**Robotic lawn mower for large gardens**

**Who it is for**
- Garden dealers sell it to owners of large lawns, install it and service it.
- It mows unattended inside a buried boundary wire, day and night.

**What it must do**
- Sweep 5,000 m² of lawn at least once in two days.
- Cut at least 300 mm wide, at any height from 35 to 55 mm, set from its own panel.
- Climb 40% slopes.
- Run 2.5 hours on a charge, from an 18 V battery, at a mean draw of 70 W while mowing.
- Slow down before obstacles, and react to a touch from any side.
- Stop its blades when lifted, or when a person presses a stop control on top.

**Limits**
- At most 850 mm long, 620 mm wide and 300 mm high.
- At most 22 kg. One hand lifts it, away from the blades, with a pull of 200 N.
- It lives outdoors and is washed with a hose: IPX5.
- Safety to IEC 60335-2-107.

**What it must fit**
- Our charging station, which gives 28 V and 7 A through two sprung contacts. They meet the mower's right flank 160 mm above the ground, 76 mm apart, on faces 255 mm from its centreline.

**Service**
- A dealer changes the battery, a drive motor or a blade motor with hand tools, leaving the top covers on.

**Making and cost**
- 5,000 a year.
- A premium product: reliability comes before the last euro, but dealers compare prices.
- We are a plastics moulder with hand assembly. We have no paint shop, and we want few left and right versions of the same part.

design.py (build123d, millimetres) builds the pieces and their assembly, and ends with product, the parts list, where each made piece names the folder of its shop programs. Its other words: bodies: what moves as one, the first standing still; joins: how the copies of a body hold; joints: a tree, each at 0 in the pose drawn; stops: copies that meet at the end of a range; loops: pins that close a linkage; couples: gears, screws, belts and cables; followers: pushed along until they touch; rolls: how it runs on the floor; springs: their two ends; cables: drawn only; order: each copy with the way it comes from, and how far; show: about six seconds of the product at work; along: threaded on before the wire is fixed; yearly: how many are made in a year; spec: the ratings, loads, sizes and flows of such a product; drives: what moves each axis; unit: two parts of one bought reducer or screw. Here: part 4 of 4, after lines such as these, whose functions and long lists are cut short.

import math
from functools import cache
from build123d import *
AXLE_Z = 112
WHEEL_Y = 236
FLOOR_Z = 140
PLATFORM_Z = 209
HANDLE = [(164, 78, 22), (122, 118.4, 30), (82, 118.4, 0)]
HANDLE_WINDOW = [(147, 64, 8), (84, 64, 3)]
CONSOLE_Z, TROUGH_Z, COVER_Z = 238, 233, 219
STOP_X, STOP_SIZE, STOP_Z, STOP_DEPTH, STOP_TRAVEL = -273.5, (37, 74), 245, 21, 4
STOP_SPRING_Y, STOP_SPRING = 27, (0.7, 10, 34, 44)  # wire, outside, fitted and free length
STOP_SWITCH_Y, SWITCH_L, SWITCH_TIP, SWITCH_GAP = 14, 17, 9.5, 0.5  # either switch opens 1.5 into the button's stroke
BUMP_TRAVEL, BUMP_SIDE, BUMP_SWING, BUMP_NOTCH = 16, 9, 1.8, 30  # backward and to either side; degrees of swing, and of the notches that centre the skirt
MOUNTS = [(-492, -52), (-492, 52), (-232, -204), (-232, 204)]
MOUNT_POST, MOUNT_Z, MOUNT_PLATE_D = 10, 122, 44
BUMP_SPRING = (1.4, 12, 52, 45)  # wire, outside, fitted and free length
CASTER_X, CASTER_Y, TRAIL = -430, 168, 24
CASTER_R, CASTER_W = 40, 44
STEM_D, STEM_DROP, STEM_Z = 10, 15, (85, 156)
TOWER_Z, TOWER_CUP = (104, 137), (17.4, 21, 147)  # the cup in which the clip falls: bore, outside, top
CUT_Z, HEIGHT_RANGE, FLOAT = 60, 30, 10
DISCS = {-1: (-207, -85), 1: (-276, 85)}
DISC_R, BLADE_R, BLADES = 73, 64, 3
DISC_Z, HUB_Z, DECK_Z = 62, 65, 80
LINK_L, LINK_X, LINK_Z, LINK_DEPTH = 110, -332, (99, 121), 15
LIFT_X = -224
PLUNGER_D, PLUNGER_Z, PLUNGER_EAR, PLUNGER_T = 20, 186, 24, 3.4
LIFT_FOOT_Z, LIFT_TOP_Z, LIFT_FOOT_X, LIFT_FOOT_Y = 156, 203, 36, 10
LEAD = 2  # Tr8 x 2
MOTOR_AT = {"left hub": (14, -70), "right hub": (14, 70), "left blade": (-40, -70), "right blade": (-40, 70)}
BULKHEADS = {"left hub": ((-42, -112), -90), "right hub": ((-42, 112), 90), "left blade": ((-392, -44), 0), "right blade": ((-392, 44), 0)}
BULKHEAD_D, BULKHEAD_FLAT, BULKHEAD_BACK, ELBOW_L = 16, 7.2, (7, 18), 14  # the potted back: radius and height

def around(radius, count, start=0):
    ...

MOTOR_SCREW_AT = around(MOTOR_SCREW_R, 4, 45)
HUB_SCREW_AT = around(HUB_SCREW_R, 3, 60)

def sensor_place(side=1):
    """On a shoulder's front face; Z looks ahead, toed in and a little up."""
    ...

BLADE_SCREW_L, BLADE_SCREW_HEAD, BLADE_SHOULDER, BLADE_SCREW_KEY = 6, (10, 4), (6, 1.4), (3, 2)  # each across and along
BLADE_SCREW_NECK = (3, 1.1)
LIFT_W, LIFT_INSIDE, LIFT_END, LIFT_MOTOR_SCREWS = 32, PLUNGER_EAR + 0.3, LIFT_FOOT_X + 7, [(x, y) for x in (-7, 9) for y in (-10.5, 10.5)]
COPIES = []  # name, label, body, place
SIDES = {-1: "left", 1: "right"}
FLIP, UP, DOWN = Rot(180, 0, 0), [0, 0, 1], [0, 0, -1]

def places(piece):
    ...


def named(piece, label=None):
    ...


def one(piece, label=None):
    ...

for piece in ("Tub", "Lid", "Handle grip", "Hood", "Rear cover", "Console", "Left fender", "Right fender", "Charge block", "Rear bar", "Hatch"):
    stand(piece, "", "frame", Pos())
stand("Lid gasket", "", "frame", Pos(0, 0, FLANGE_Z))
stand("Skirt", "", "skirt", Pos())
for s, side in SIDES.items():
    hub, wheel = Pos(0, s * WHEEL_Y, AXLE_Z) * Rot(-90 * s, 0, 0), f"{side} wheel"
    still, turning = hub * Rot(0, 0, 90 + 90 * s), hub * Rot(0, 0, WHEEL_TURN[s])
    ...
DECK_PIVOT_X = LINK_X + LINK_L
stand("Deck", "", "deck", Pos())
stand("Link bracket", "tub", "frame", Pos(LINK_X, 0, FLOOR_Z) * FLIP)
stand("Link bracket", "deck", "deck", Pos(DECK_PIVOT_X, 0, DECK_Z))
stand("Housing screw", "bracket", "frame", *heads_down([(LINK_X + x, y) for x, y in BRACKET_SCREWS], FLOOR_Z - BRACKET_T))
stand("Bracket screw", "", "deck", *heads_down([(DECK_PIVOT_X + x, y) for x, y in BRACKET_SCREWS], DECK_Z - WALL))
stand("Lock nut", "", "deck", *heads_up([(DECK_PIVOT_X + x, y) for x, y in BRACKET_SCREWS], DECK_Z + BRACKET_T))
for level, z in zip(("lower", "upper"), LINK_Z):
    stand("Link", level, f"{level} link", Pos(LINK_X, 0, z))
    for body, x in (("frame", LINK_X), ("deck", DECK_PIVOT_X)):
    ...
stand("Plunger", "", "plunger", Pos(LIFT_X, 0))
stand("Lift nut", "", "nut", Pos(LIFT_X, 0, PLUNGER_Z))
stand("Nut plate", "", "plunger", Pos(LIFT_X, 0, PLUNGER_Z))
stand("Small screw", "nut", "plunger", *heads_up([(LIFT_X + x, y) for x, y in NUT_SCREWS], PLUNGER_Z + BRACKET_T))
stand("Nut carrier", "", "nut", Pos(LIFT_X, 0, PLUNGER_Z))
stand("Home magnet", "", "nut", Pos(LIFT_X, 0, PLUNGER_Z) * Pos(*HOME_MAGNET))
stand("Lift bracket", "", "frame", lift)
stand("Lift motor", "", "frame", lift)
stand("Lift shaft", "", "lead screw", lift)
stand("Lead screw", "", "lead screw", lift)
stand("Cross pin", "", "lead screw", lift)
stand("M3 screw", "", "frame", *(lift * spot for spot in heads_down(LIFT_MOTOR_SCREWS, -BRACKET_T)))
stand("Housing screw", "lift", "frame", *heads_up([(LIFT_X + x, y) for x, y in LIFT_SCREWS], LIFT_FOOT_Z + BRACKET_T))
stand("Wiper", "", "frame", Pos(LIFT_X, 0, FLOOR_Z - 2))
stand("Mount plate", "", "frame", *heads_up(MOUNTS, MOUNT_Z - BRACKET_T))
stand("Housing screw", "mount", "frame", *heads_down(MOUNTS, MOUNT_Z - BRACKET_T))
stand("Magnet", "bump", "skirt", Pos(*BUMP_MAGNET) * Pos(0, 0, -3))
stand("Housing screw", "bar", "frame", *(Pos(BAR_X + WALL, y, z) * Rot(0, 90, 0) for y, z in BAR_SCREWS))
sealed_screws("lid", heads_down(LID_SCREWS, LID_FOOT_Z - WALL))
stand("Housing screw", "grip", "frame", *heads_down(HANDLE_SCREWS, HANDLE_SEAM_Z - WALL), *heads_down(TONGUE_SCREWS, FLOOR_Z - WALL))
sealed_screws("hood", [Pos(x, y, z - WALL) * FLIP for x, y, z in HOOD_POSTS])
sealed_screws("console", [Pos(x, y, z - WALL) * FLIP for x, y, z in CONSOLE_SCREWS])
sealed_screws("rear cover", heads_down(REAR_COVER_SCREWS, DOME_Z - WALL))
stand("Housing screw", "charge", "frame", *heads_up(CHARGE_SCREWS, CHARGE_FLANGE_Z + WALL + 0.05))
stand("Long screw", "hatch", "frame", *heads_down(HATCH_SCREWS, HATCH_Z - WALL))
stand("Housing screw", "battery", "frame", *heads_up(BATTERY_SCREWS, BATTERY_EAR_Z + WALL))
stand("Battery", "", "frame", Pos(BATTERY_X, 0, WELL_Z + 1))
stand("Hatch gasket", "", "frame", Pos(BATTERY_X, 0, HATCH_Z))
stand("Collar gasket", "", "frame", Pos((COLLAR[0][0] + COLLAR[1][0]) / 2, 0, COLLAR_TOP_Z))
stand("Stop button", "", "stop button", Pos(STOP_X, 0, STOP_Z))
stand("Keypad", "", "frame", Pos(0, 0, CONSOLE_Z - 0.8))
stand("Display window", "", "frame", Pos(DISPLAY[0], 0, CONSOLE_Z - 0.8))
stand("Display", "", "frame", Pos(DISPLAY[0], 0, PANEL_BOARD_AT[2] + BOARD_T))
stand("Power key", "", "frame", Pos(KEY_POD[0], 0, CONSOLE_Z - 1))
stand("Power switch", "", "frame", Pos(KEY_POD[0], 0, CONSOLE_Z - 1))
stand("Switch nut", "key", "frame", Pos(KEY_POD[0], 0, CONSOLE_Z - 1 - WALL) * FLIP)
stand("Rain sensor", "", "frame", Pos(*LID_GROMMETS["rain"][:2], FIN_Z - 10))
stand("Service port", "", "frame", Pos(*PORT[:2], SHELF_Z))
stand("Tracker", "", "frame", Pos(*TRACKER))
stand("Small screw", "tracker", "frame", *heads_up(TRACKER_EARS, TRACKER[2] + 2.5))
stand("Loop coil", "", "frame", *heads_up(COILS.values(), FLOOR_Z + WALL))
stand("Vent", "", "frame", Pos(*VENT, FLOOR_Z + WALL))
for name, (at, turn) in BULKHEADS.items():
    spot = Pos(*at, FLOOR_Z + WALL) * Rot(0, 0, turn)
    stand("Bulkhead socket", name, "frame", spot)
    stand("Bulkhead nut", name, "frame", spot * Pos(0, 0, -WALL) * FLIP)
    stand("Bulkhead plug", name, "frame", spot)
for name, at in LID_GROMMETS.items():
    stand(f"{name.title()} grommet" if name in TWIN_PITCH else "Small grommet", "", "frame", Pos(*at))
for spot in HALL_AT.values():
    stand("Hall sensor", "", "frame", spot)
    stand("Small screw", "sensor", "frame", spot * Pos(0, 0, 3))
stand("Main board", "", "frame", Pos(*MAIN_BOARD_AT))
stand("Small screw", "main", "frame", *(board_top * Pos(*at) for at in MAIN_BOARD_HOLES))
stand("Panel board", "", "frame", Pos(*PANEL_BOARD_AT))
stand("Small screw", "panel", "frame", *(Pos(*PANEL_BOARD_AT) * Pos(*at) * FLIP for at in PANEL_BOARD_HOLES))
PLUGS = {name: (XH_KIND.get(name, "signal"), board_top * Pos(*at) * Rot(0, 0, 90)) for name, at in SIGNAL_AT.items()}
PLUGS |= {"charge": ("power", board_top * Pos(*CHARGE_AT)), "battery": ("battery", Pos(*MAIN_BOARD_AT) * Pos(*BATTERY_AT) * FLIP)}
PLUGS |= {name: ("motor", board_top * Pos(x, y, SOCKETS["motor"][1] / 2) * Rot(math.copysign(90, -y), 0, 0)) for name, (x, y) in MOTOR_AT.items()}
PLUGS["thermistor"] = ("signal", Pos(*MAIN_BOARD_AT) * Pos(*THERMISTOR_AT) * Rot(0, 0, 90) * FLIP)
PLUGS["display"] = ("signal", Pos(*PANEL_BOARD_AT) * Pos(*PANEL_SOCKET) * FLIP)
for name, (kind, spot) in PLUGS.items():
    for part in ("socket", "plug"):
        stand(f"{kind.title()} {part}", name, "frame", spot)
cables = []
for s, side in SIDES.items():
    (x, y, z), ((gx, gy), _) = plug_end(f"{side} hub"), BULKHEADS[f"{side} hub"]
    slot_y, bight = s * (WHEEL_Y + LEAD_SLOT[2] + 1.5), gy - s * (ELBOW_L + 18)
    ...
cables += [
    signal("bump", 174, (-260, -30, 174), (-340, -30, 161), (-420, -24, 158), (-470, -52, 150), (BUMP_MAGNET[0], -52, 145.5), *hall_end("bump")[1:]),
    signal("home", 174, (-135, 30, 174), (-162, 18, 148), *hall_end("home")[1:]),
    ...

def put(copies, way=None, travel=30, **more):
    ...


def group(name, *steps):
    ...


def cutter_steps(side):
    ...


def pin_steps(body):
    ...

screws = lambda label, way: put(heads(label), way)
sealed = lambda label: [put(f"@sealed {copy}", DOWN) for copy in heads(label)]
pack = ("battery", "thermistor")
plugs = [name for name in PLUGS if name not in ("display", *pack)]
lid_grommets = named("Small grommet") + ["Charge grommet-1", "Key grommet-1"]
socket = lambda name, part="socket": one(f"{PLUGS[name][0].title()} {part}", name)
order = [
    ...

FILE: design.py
    group("deck", put("Deck-1"), put(one("Link bracket", "deck"), UP), put(named("Bracket screw"), DOWN), put(named("Lock nut"), UP, 60), *cutter_steps("left"), *cutter_steps("right")),
    group("nut", put(["Lift nut-1", "Lead screw-1"]), put("Nut carrier-1", DOWN, 50), put("Home magnet-1", UP)),
    group("plunger", put("Plunger-1"), put("@nut", UP, 60), put("Nut plate-1", UP), put(named("Small screw", "nut"), UP)),
    *(group(f"{level} link", put(one("Link", level)), *(put(named("Link bush", f"{level} {side}"), [0, s, 0], 15) for s, side in SIDES.items())) for level in ("lower", "upper")),
    group("lift drive", put("Lift bracket-1"), put(["Lift motor-1", "Lift shaft-1"], UP), put(named("M3 screw"), DOWN, 60), put("@plunger", DOWN, 50), put("Cross pin-1", [0, -1, 0], 25)),
    group("main board", put("Main board-1"), put([socket(name) for name in plugs], UP), put([socket(name) for name in pack], DOWN)),
    group("panel board", put("Panel board-1"), put("Display-1", UP), put(socket("display"), DOWN), put(socket("display", "plug"), DOWN)),
    *(group(f"{side} horn", put(one("Sensor horn", side)), put(one("Sonar", side), -sensor_place(s).z_dir)) for s, side in SIDES.items()),
    group("console", put("Console-1"), *(put(f"@{side} horn", sensor_place(s).z_dir, 35) for s, side in SIDES.items()), put("Keypad-1", UP), put("Display window-1", UP), put("Power switch-1", UP), put(one("Switch nut", "key"), DOWN),
          put("Power key-1", UP), put("@panel board", DOWN, 50), put(named("Small screw", "panel"), DOWN)),
    group("charge block", put("Charge block-1"), put(named("Charge strip"), [0, 1, 0], 40)),
    group("lid", put("Lid-1"), put(lid_grommets, UP), *(put([one("Stop switch", side), one("Switch plunger", side)], UP) for side in SIDES.values()),
          put(named("Switch nut", "stop"), DOWN, 70), put("Service port-1", UP),
          put("@charge block", UP, 60), screws("charge", UP), put("Rear cover-1", UP, 60), *sealed("rear cover"), put("Rain sensor-1", UP), put("Collar gasket-1", UP),
          put(named("Stop spring"), UP), put("Stop button-1", UP, 40), put("@console", UP, 60), *sealed("console"), put("Hood-1", UP, 130), *sealed("hood"),
          put(["Left fender-1", "Right fender-1"], UP, 70), *sealed("fender")),
    group("skirt", put("Skirt-1"), put(one("Magnet", "bump"), UP)),
    group("battery", put("Hatch-1"), put("Hatch gasket-1", UP), put("Battery-1", UP), screws("battery", UP)),
    put("Tub-1"), put(named("M5 insert"), DOWN), put(named("Stem bush", "lower"), DOWN), put(named("Stem bush", "upper"), UP), put("Wiper-1", DOWN), put("Vent-1", UP),
    put(named("Bulkhead socket"), UP), put(named("Bulkhead nut"), DOWN),
    put(["@left caster"], DOWN, 80), put(["@right caster"], DOWN, 80), put(named("Stem clip"), [-1, 0, 0], 15), put(named("Caster magnet"), UP), put(named("Stem cap"), UP), put(named("Loop coil"), UP),
    put(named("Hall sensor"), UP), put(named("Small screw", "sensor"), UP), put("Tracker-1", UP), put(named("Small screw", "tracker"), UP),
    put("@lift drive", UP, 70), screws("lift", UP), put("@main board", UP), put(named("Small screw", "main"), UP),
    put([socket(name, "plug") for name in plugs if name not in MOTOR_AT], UP), *(put([socket(f"{side} {motor}", "plug") for motor in ("hub", "blade")], [0, s, 0], 12) for s, side in SIDES.items()),
    put("Lid gasket-1", UP), put("@lid", UP, 120), *sealed("lid"), put("Handle grip-1", DOWN), screws("grip", DOWN),
    put(one("Link bracket", "tub"), DOWN), screws("bracket", DOWN), put("@upper link", DOWN, 50), put("@lower link", DOWN), *pin_steps("frame"), put("@deck", DOWN, 70), *pin_steps("deck"),
    *(step for side in SIDES.values() for step in (put(one("Axle clamp", f"{side} upper"), DOWN), put(f"@{side} wheel", DOWN, 150), put(one("Axle clamp", f"{side} lower"), DOWN), put(named("Clamp bolt", side), DOWN, 60))),
    put(named("Bulkhead plug"), DOWN, 15),
    put("Rear bar-1", [1, 0, 0], 60), screws("bar", [1, 0, 0]), put("@skirt", DOWN, 140),
    *(put(copy, path=[[0, 0, -15], [0, math.copysign(10, y), 0], [0, 0, -75]]) for copy, (_, y) in zip(named("Mount plate"), MOUNTS)), screws("mount", DOWN),
    put(named("Bump spring"), DOWN), put(named("Hook washer"), DOWN), screws("hook", DOWN),
    put([socket(name, "plug") for name in pack], DOWN, 90), put("@battery", DOWN, 100), screws("hatch", DOWN),
]

joins = [["Display window-1", "Console-1", "glue"], ["Keypad-1", "Console-1", "glue"], ["Power key-1", "Console-1", "glue"],
         ["Rain sensor-1", "Rear cover-1", "glue"], ["Service port-1", "Lid-1", "glue"], ["Display-1", "Panel board-1", "solder"], ["Wiper-1", "Tub-1", "press"], ["Vent-1", "Tub-1", "snap"],
         ["Magnet-1", "Skirt-1", "press"], ["Home magnet-1", "Nut carrier-1", "glue"], ["Nut carrier-1", "Lift nut-1", "press"], ["Cross pin-1", "Lead screw-1", "press"], ["Cross pin-1", "Lift shaft-1", "press"]]
joins += [[copy, "Tub-1", "press"] for copy in named("M5 insert") + named("Stem bush") + named("Stem cap")]
joins += [[one("Bulkhead plug", name), one("Bulkhead socket", name), "press"] for name in BULKHEADS]
joins += [[copy, one("Link", level), "press"] for level in ("lower", "upper") for side in SIDES.values() for copy in named("Link bush", f"{level} {side}")]
joins += [[copy, "Lid-1", "press"] for copy in lid_grommets] + [[copy, "Charge block-1", "glue"] for copy in named("Charge strip")]
for name in PLUGS:
    joins += [[socket(name), "Panel board-1" if name == "display" else "Main board-1", "solder"], [socket(name, "plug"), socket(name), "press"]]
joints, drives, springs = [], [], []
for s, side in SIDES.items():
    here = lambda piece, label="": one(piece, f"{side} {label}".strip())
    joins += [[here("Stator"), here("Axle"), "press"], [here("Encoder head"), here("Stator"), "glue"], [here("Magnet ring"), here("Motor housing"), "glue"], [here("Encoder ring"), here("Motor cover"), "glue"],
              [here("Lead seal"), here("Axle"), "press"], [here("Slot liner"), here("Axle"), "glue"],
              [here("Shaft seal"), here("Motor cover"), "press"], [here(f"{side.title()} tyre"), here("Rim"), "press"],
              [here("Caster fork"), here("Caster stem"), "overmould"], [here("Caster magnet"), here("Caster stem"), "glue"], [*named("Caster half", side), "weld"],
              [here("Sensor horn"), "Console-1", "glue"], [here("Sonar"), here("Sensor horn"), "glue"]]
    joins += [[copy, here("Disc"), "press"] for copy in named("M4 insert", side)]
    joins += [[here("Bearing outer", label), here(f"Motor {label}"), "press"] for label in ("cover", "housing")]
    joints += [{"name": f"{side} wheel", "type": "hinge", "on": "frame", "moves": f"{side} wheel", "at": [0, s * WHEEL_Y, AXLE_Z], "axis": [0, -1, 0]},
               {"name": f"{side} caster", "type": "turn-slide", "on": "frame", "moves": f"{side} caster", "at": [CASTER_X, s * CASTER_Y, TOWER_Z[0]], "axis": UP, "range": {"slide": [-STEM_DROP, 0], "turn": [-180, 180]}, "holds_by": "load", "lifted": True},
               {"name": f"{side} roller", "type": "hinge", "on": f"{side} caster", "moves": f"{side} roller", "at": [CASTER_X + TRAIL, s * CASTER_Y, CASTER_R], "axis": [0, -1, 0]},
               {"name": f"{side} disc", "type": "hinge", "on": "deck", "moves": f"{side} disc", "at": [*DISCS[s], HUB_Z], "axis": UP},
               {"name": f"{side} switch", "type": "slide", "on": "frame", "moves": f"{side} switch", "at": [STOP_X, s * STOP_SWITCH_Y, PLATFORM_Z], "axis": DOWN, "range": [0, STOP_TRAVEL - SWITCH_GAP]}]
    joints += [{"name": f"{side} blade {k + 1}", "type": "hinge", "on": f"{side} disc", "moves": f"{side} blade {k + 1}", "at": [DISCS[s][0] + x, DISCS[s][1] + y, CUT_Z], "axis": UP}
               for k, (x, y) in enumerate(around(BLADE_R, BLADES))]
    drives += [{"joint": f"{side} wheel", "by": [here("Stator"), here("Magnet ring")], "rated": 5.3, "peak": 10, "speed": 252},
               {"joint": f"{side} disc", "by": [here("Blade motor"), here("Blade spindle")], "rated": 0.2, "peak": 0.3, "speed": 19200}]
for copy, s in zip(named("Stop spring"), SIDES):
    springs.append({"copy": copy, "from": ["frame", [STOP_X, s * STOP_SPRING_Y, PLATFORM_Z]], "to": ["stop button", [STOP_X, s * STOP_SPRING_Y, PLATFORM_Z + STOP_SPRING[2]]]})
for copy, spot in zip(named("Bump spring"), places("Bump spring")):
    springs.append({"copy": copy, "from": ["frame", list(spot.position)], "to": ["skirt", list((spot * Pos(0, 0, BUMP_SPRING[2])).position)]})
joints += [
    {"name": "height", "type": "slide", "on": "frame", "moves": "nut", "at": [LIFT_X, 0, PLUNGER_Z], "axis": UP, "range": [-HEIGHT_RANGE, 0], "after": {"float": 0}},
    {"name": "float", "type": "slide", "on": "nut", "moves": "plunger", "at": [LIFT_X, 0, PLUNGER_Z], "axis": UP, "range": [0, FLOAT], "after": {"height": 0}, "holds_by": "load"},
    {"name": "lead screw", "type": "hinge", "on": "frame", "moves": "lead screw", "at": [LIFT_X, 0, LIFT_TOP_Z], "axis": UP},
    {"name": "upper link", "type": "hinge", "on": "frame", "moves": "upper link", "at": [LINK_X, 0, LINK_Z[1]], "axis": [0, -1, 0]},
    {"name": "deck pivot", "type": "hinge", "on": "upper link", "moves": "deck", "at": [DECK_PIVOT_X, 0, LINK_Z[1]], "axis": [0, -1, 0]},
    {"name": "lower link", "type": "hinge", "on": "frame", "moves": "lower link", "at": [LINK_X, 0, LINK_Z[0]], "axis": [0, -1, 0]},
    {"name": "bump", "type": "turn-slide", "on": "frame", "moves": "skirt", "at": [MOUNTS[2][0], 0, MOUNT_Z], "axis": [1, 0, 0], "about": UP,
     "range": {"slide": [0, BUMP_TRAVEL], "turn": [-BUMP_SWING, BUMP_SWING]}, "after": {"bump.slide": BUMP_TRAVEL / 2}},
    {"name": "stop", "type": "slide", "on": "frame", "moves": "stop button", "at": [STOP_X, 0, TROUGH_Z], "axis": DOWN, "range": [0, STOP_TRAVEL]},
]
drives.append({"joint": "height", "by": ["Lift motor-1", "Lift shaft-1"], "rated": 80, "peak": 160, "speed": 3})

BLACK, RED, STEEL = "#26272a plastic", "#e0262e plastic", "stainless steel"
MADE = {
    "Tub": ("PP-GF30", "#161618 plastic"), "Lid": ("ASA", BLACK), "Lid gasket": ("foam", "black rubber"), "Collar gasket": ("foam", "black rubber"), "Handle grip": ("ASA", BLACK),
    "Hood": ("ASA", "#f4f5f6 plastic"), "Rear cover": ("ASA", BLACK), "Console": ("ASA", BLACK), "Sensor horn": ("ASA", BLACK), "Stop button": ("ASA", RED), "Power key": ("TPU", "#333438 plastic"),
    "Display window": ("PC", "clear"), "Left fender": ("PP", BLACK), "Right fender": ("PP", BLACK), "Charge block": ("PC-ABS", RED), "Charge strip": ("brass C260", "nickel"),
    "Skirt": ("PP", RED), "Mount plate": ("stainless steel 304", STEEL), "Rear bar": ("PP", "#1a1a1c plastic"),
    "Left tyre": ("rubber EPDM", RED), "Right tyre": ("rubber EPDM", RED), "Rim": ("PA6-GF30", RED), "Hub cover": ("ASA", "#2e2f31 plastic"),
    "Motor housing": ("aluminium A380", "aluminium"), "Motor cover": ("aluminium A380", "aluminium"), "Axle": ("stainless steel 303", STEEL), "Axle clamp": ("aluminium A380", "aluminium"),
    "Caster fork": ("PA6-GF30", BLACK), "Caster half": ("PA6", "#161618 plastic"), "Caster stem": ("stainless steel 304", STEEL), "Pivot pin": ("stainless steel 304", STEEL),
    "Deck": ("PP-GF30", "#161618 plastic"), "Motor cap": ("PP-GF30", BLACK), "Disc": ("PA6-GF30", BLACK), "Blade": ("stainless steel 420", STEEL), "Blade screw": ("bolt steel 23MnB4", "zinc steel"),
    "Link bracket": ("stainless steel 304", STEEL), "Link": ("PA6-GF30", BLACK), "Plunger": ("acetal (POM)", "white plastic"), "Nut plate": ("galvanised steel DX51D", "zinc steel"), "Lift bracket": ("galvanised steel DX51D", "zinc steel"),
    "Nut carrier": ("PA6-GF30", BLACK), "Hatch": ("PP-GF30", BLACK), "Hatch gasket": ("foam", "black rubber"), "Main board": ("FR4", "green plastic"), "Panel board": ("FR4", "green plastic"),
    "Bump spring": ("stainless steel 304", STEEL), "Stop spring": ("stainless steel 304", STEEL),
}
# Metric screws go in with thread locker, but for those in lock nuts
STANDARD = {
    "Housing screw": "TAPPING 4.2x13", "Long screw": "TAPPING 4.2x16", "Small screw": "TAPPING 2.9x9.5", "M3 screw": "ISO7045 M3x6", "M4 screw": "ISO4762 M4x10", "Motor screw": "ISO7045 M4x8", "Bracket screw": "ISO7045 M4x12",
    "Wheel bolt": "ISO4762 M5x14", "Clamp bolt": "ISO4762 M5x50", "Lock nut": "ISO10511 M4", "Pin clip": "DIN6799 5", "Stem clip": "DIN6799 8",
}


def unit(name, grams, finish, material=None, **more):
    return {"bought": name, "grams": grams, "finish": finish, **({"material": material} if material else {}), **more}


def tapped(points, d, pitch, z0, z1):
    return [{"male": False, "d": d, "pitch": pitch, "from": [x, y, z0], "to": [x, y, z1]} for x, y in points]


HUB_MOTOR = "frameless outrunner motor kit 122 x 30, 18 V 5.3 N m, 27 slots, 30 poles, three Hall sensors"
BLADE_DRIVE = "brushless blade motor 60 x 41, 18 V 70 W 3200 rpm, sealed bearings, Hall sensors, flanged hub"
LIFT_DRIVE = "worm gear motor 18 V 5 W 90 rpm 0.1 N m with pulse encoder, cross-drilled shaft in ball bearings for 500 N of thrust"
LIFT_SCREW = "lead screw Tr8x2, stainless, with cross-drilled hub, end collar and knurled brass flange nut"
STOP_SWITCH = "sealed plunger switch M12, IP67, normally closed with positive opening, 24 V 1 A, 1 mm to open, 4.5 mm in all"
BULKHEAD = "10 pins, 8 A, IP67"
BEARING = "sealed ball bearing 6003-2RS, 17 x 35 x 10"
ENCODER = "magnetic ring encoder 52 mm, 4096 counts, 5 V"
pieces = {name: {"folder": name.lower().replace(" ", "_"), "material": material, "finish": finish} for name, (material, finish) in MADE.items()}
pieces |= {name: {"bought": size, "finish": STEEL, "material": "stainless steel 304"} for name, size in STANDARD.items()}
pieces |= {
    "M4 insert": {"bought": "INSERT M4x6"}, "M5 insert": {"bought": "INSERT M5x10"}, "Magnet": {"bought": "MAGNET 6x3"}, "Caster magnet": {"bought": "MAGNET 10x5"}, "Home magnet": {"bought": "MAGNET 6x2"},
    "Cover O-ring": {"bought": "ORING 118.4x2", "material": "rubber NBR"}, "Cap O-ring": {"bought": "ORING 68x2", "material": "rubber NBR"}, "Motor O-ring": {"bought": "ORING 55x1.5", "material": "rubber NBR"},
    "Bearing inner": unit(BEARING, 12, "steel", "bearing steel 100Cr6"), "Bearing outer": unit(BEARING, 27, "steel", "bearing steel 100Cr6"),
    "Stator": unit(HUB_MOTOR, 1350, "copper"), "Magnet ring": unit(HUB_MOTOR, 450, "blackened steel"), "Key": unit("parallel key DIN 6885 A 6x6x14", 4, STEEL, "stainless steel 304"),
    "Encoder ring": unit(ENCODER, 15, "dark grey plastic"), "Encoder head": unit(ENCODER, 5, "green plastic"),
    "Sealing washer": unit("self-retaining bonded seal for a 4.2 screw, stainless ring 7 x 1 with rubber lip", 0.15, "black rubber", "rubber NBR"), "Lead seal": unit("single-cable seal plug for a 9 mm bore", 0.5, "black rubber", "silicone"),
    "Slot liner": unit("silicone edge grommet, oval 6.5 x 13", 0.1, "black rubber", "silicone"),
    "Shaft seal": unit("radial shaft seal 17x28x5", 4, "black rubber", "rubber NBR"), "Wiper": unit("rod wiper seal 20x26x4", 2, "black rubber", "rubber NBR"),
    "Blade motor": unit(BLADE_DRIVE, 480, "aluminium", threads=tapped(MOTOR_SCREW_AT, 4, 0.7, 0, 7)),
    "Blade spindle": unit(BLADE_DRIVE, 95, STEEL, threads=tapped(HUB_SCREW_AT, 4, 0.7, HUB_Z - DECK_Z, HUB_Z - DECK_Z + 9)),
    "Lift motor": unit(LIFT_DRIVE, 105, "zinc steel", threads=tapped(LIFT_MOTOR_SCREWS, 3, 0.5, 0, 6)), "Lift shaft": unit(LIFT_DRIVE, 3, STEEL),
    "Lead screw": unit(LIFT_SCREW, 26, STEEL, "stainless steel 304"), "Cross pin": unit("coiled spring pin ISO 8750 2x10", 0.2, STEEL, "stainless steel 304"),
    "Lift nut": unit(LIFT_SCREW, 4, "brass", "brass C360"),
    "Link bush": unit("polymer plain bush 6x8x8", 0.3, "yellow plastic", "acetal (POM)"),
    "Switch nut": unit("panel nut M12x0.75, 14 across flats", 1, "nickel", "brass C360", threads=tapped([(0, 0)], 12, 0.75, 0, 2.5)),
    "Charge grommet": unit("sealing grommet for two 2.2 mm wires in a 9 mm hole", 1, "black rubber", "rubber EPDM"),
    "Key grommet": unit("sealing grommet for two 1.2 mm wires in a 9 mm hole", 1, "black rubber", "rubber EPDM"),
    "Stem bush": unit("flanged polymer plain bush 10x12x10", 1, "yellow plastic", "acetal (POM)"), "Stem cap": unit("push-on rubber dust cap 21 x 19", 2, "black rubber", "rubber EPDM"),
    "Grommet": unit("slide-in sealing grommet for a 4.6 mm cable in a 10 mm notch", 1, "black rubber", "rubber EPDM"),
    "Bulkhead socket": unit(f"panel socket M16 with O-ring, {BULKHEAD}", 9, "black plastic", threads=[{"male": True, "d": BULKHEAD_D, "pitch": 1, "from": [0, 0, 0], "to": [0, 0, -8]}]),
    "Bulkhead plug": unit(f"latching elbow plug, {BULKHEAD}", 12, "black plastic"),
    "Bulkhead nut": unit("panel nut M16x1, 19 across flats", 3, "nickel", "brass C360", threads=tapped([(0, 0)], BULKHEAD_D, 1, 0, 3)),
    "Stop switch": unit(STOP_SWITCH, 7, "nickel", threads=[{"male": True, "d": 12, "pitch": 0.75, "from": [0, 0, 0], "to": [0, 0, -SWITCH_L]}]), "Switch plunger": unit(STOP_SWITCH, 1, STEEL),
    "Wheel sleeve": unit("flanged compression limiter for M5, 8 x 6", 1.6, STEEL, "stainless steel 304"), "Hook washer": unit("large washer ISO 7093 4, 4.3 x 12 x 1", 0.8, STEEL, "stainless steel 304"),
    "Wave washer": unit("wave spring washer 17.3 x 22.5 x 0.3, 120 N at 0.8 mm", 0.4, "blackened steel", "spring steel", flexible=True),
    "Small grommet": unit("sealing grommet for a 2.5 mm cable in a 9 mm hole", 1, "black rubber", "rubber EPDM"), "Vent": unit("snap-in membrane vent for a 9 mm hole", 1, "black rubber", "TPE"),
    "Battery": unit("lithium-ion battery pack 18 V 10 Ah, 5S2P, 30 A, with protection board and thermistor", 1300, "#303236 plastic"),
    "Keypad": unit("sealed membrane keypad, 8 keys", 9, "#2c2d30 plastic", "PET"), "Display": unit("graphic LCD module 128 x 64, 3.3 V, backlit", 18, "#70767a plastic"),
    "Power switch": unit("sealed push switch 12 mm, IP67, 24 V 0.1 A", 3, "black plastic", threads=[{"male": True, "d": 12, "pitch": 0.75, "from": [0, 0, -1], "to": [0, 0, -12]}]), "Sonar": unit("potted ultrasonic sensor 40 kHz, 5 V", 6, "black plastic"),
    "Loop coil": unit("ferrite pick-up coil 150 mH", 9, "copper"), "Rain sensor": unit("rain sensor with two stainless electrodes", 4, "black plastic"),
    "Service port": unit("sealed USB socket with rubber cap", 5, "black rubber"), "Tracker": unit("cellular and satellite tracker module 5 V 2 W", 45, "black plastic"),
    "Hall sensor": unit("potted flange-mount Hall switch 5 V, open collector, on at 14 mT, off at 11 mT", 3, "black plastic"),
    "Signal socket": unit("JST XH header, 4 pins, 3 A", 1, "white plastic"), "Signal plug": unit("JST XH plug, 4 pins, 3 A", 1, "white plastic"),
    "Lift socket": unit("JST XH header, 5 pins, 3 A", 1, "white plastic"), "Lift plug": unit("JST XH plug, 5 pins, 3 A", 1, "white plastic"),

    "Stop socket": unit("JST XH header, 6 pins, 3 A", 1, "white plastic"), "Stop plug": unit("JST XH plug, 6 pins, 3 A", 1, "white plastic"),
    "Motor socket": unit("Micro-Fit 3.0 right-angle header, 10 pins, 8.5 A", 3, "black plastic"), "Motor plug": unit("Micro-Fit 3.0 plug, 10 pins, 8.5 A", 3, "black plastic"),
    "Power socket": unit("Mini-Fit Jr header, 4 pins, 13 A a pin", 3, "white plastic"), "Power plug": unit("Mini-Fit Jr plug, 4 pins, 13 A a pin", 3, "white plastic"),
    "Battery socket": unit("XT60 board connector, 2 pins, 30 A", 4, "yellow plastic"), "Battery plug": unit("XT60 plug, 2 pins, 30 A", 4, "yellow plastic"),
}
pieces["Wheel bolt"]["finish"] = "blackened steel"
pieces["Blade screw"]["threads"] = [{"male": True, "d": 4, "pitch": 0.7, "from": [0, 0, -BLADE_SCREW_NECK[1]], "to": [0, 0, -BLADE_SCREW_L]}]

product = {
    "name": "Twin-disc robotic lawn mower",
    "yearly": 5000,
    "pieces": pieces,
    "bodies": {body: [name for name, _, owner, _ in COPIES if owner == body] for body in dict.fromkeys(owner for _, _, owner, _ in COPIES)},
    "joins": joins,
    "joints": joints,
    "drives": drives,
    "followers": [{"joint": f"{side} switch", "between": [one("Switch plunger", side), "Stop button-1"], "toward": -1} for side in SIDES.values()],
    "loops": [{"between": ["lower link", "deck"], "at": [DECK_PIVOT_X, 0, LINK_Z[0]], "axis": [0, -1, 0]},
              {"between": ["plunger", "deck"], "type": "slot", "at": [DECK_PIVOT_X, 0, LINK_Z[1]], "axis": [0, -1, 0], "along": [1, 0, 0]}],
    "couples": [{"follows": "lead screw", "drive": "height", "ratio": -360 / LEAD, "between": ["Lead screw-1", "Lift nut-1"], "unit": True}],
    "stops": [{"joint": "height", "at": 0, "between": ["Lift nut-1", "Lead screw-1"]}, {"joint": "height", "at": -HEIGHT_RANGE, "between": ["Lift nut-1", "Lead screw-1"]},
              {"joint": "float", "at": 0, "between": ["Nut plate-1", "Lift nut-1"]}, {"joint": "float", "at": FLOAT, "between": ["Plunger-1", "Nut carrier-1"]},
              {"joint": "bump.slide", "at": 0, "between": ["Skirt-1", "Tub-1"]}, {"joint": "bump.slide", "at": BUMP_TRAVEL, "between": ["Skirt-1", "Tub-1"]},
              {"joint": "stop", "at": 0, "between": ["Stop button-1", "Console-1"]}, {"joint": "stop", "at": STOP_TRAVEL, "between": ["Stop button-1", "Lid-1"]}],
    "springs": springs,
    "cables": cables,
    "order": order,
    "rolls": {"along": [-1, 0, 0], "wheels": [[f"{side} wheel", f"{side.title()} tyre-1"] for side in SIDES.values()] + [[f"{side} roller", *named("Caster half", side)] for side in SIDES.values()]},
    "show": [{"move": {"height": -HEIGHT_RANGE, "float": 0}, "seconds": 1.2},
             {"move": {"roll": 250, "left disc": 720, "right disc": -720, "height": -HEIGHT_RANGE, "float": FLOAT}, "seconds": 1.2, "steady": True},
             {"move": {"roll": 500, "left disc": 1440, "right disc": -1440, "height": -HEIGHT_RANGE, "float": 0}, "seconds": 1.2, "steady": True},
             {"move": {"bump.slide": BUMP_TRAVEL}, "seconds": 0.3}, {"move": {"bump.slide": BUMP_TRAVEL / 2}, "seconds": 0.15},
             {"move": {"bump.turn": BUMP_SWING}, "seconds": 0.15}, {"move": {"bump.turn": 0}, "seconds": 0.15},
             {"move": {"roll": 250, "bump.slide": 0, "height": 0, "float": 0, "left disc": 2160, "right disc": -2160}, "seconds": 1.2},
             {"move": {"stop": STOP_TRAVEL}, "seconds": 0.4}, {"move": {"stop": 0}, "seconds": 0.3}],
    "spec": {"size": [760, 550, 260], "grams": 19500, "volts": 18, "watts": 70, "ip": 5, "run_hours": 2.5,
             "loads": [{"on": "Handle grip-1", "newtons": 200, "way": UP, "at": [(HANDLE[0][0] + HANDLE_WINDOW[0][0]) / 2, 0, FLOOR_Z]}],
             "work": [{"drive": "height", "by": "motor", "out": "height", "travel": HEIGHT_RANGE, "newtons": 30, "rated": 80}]},
}
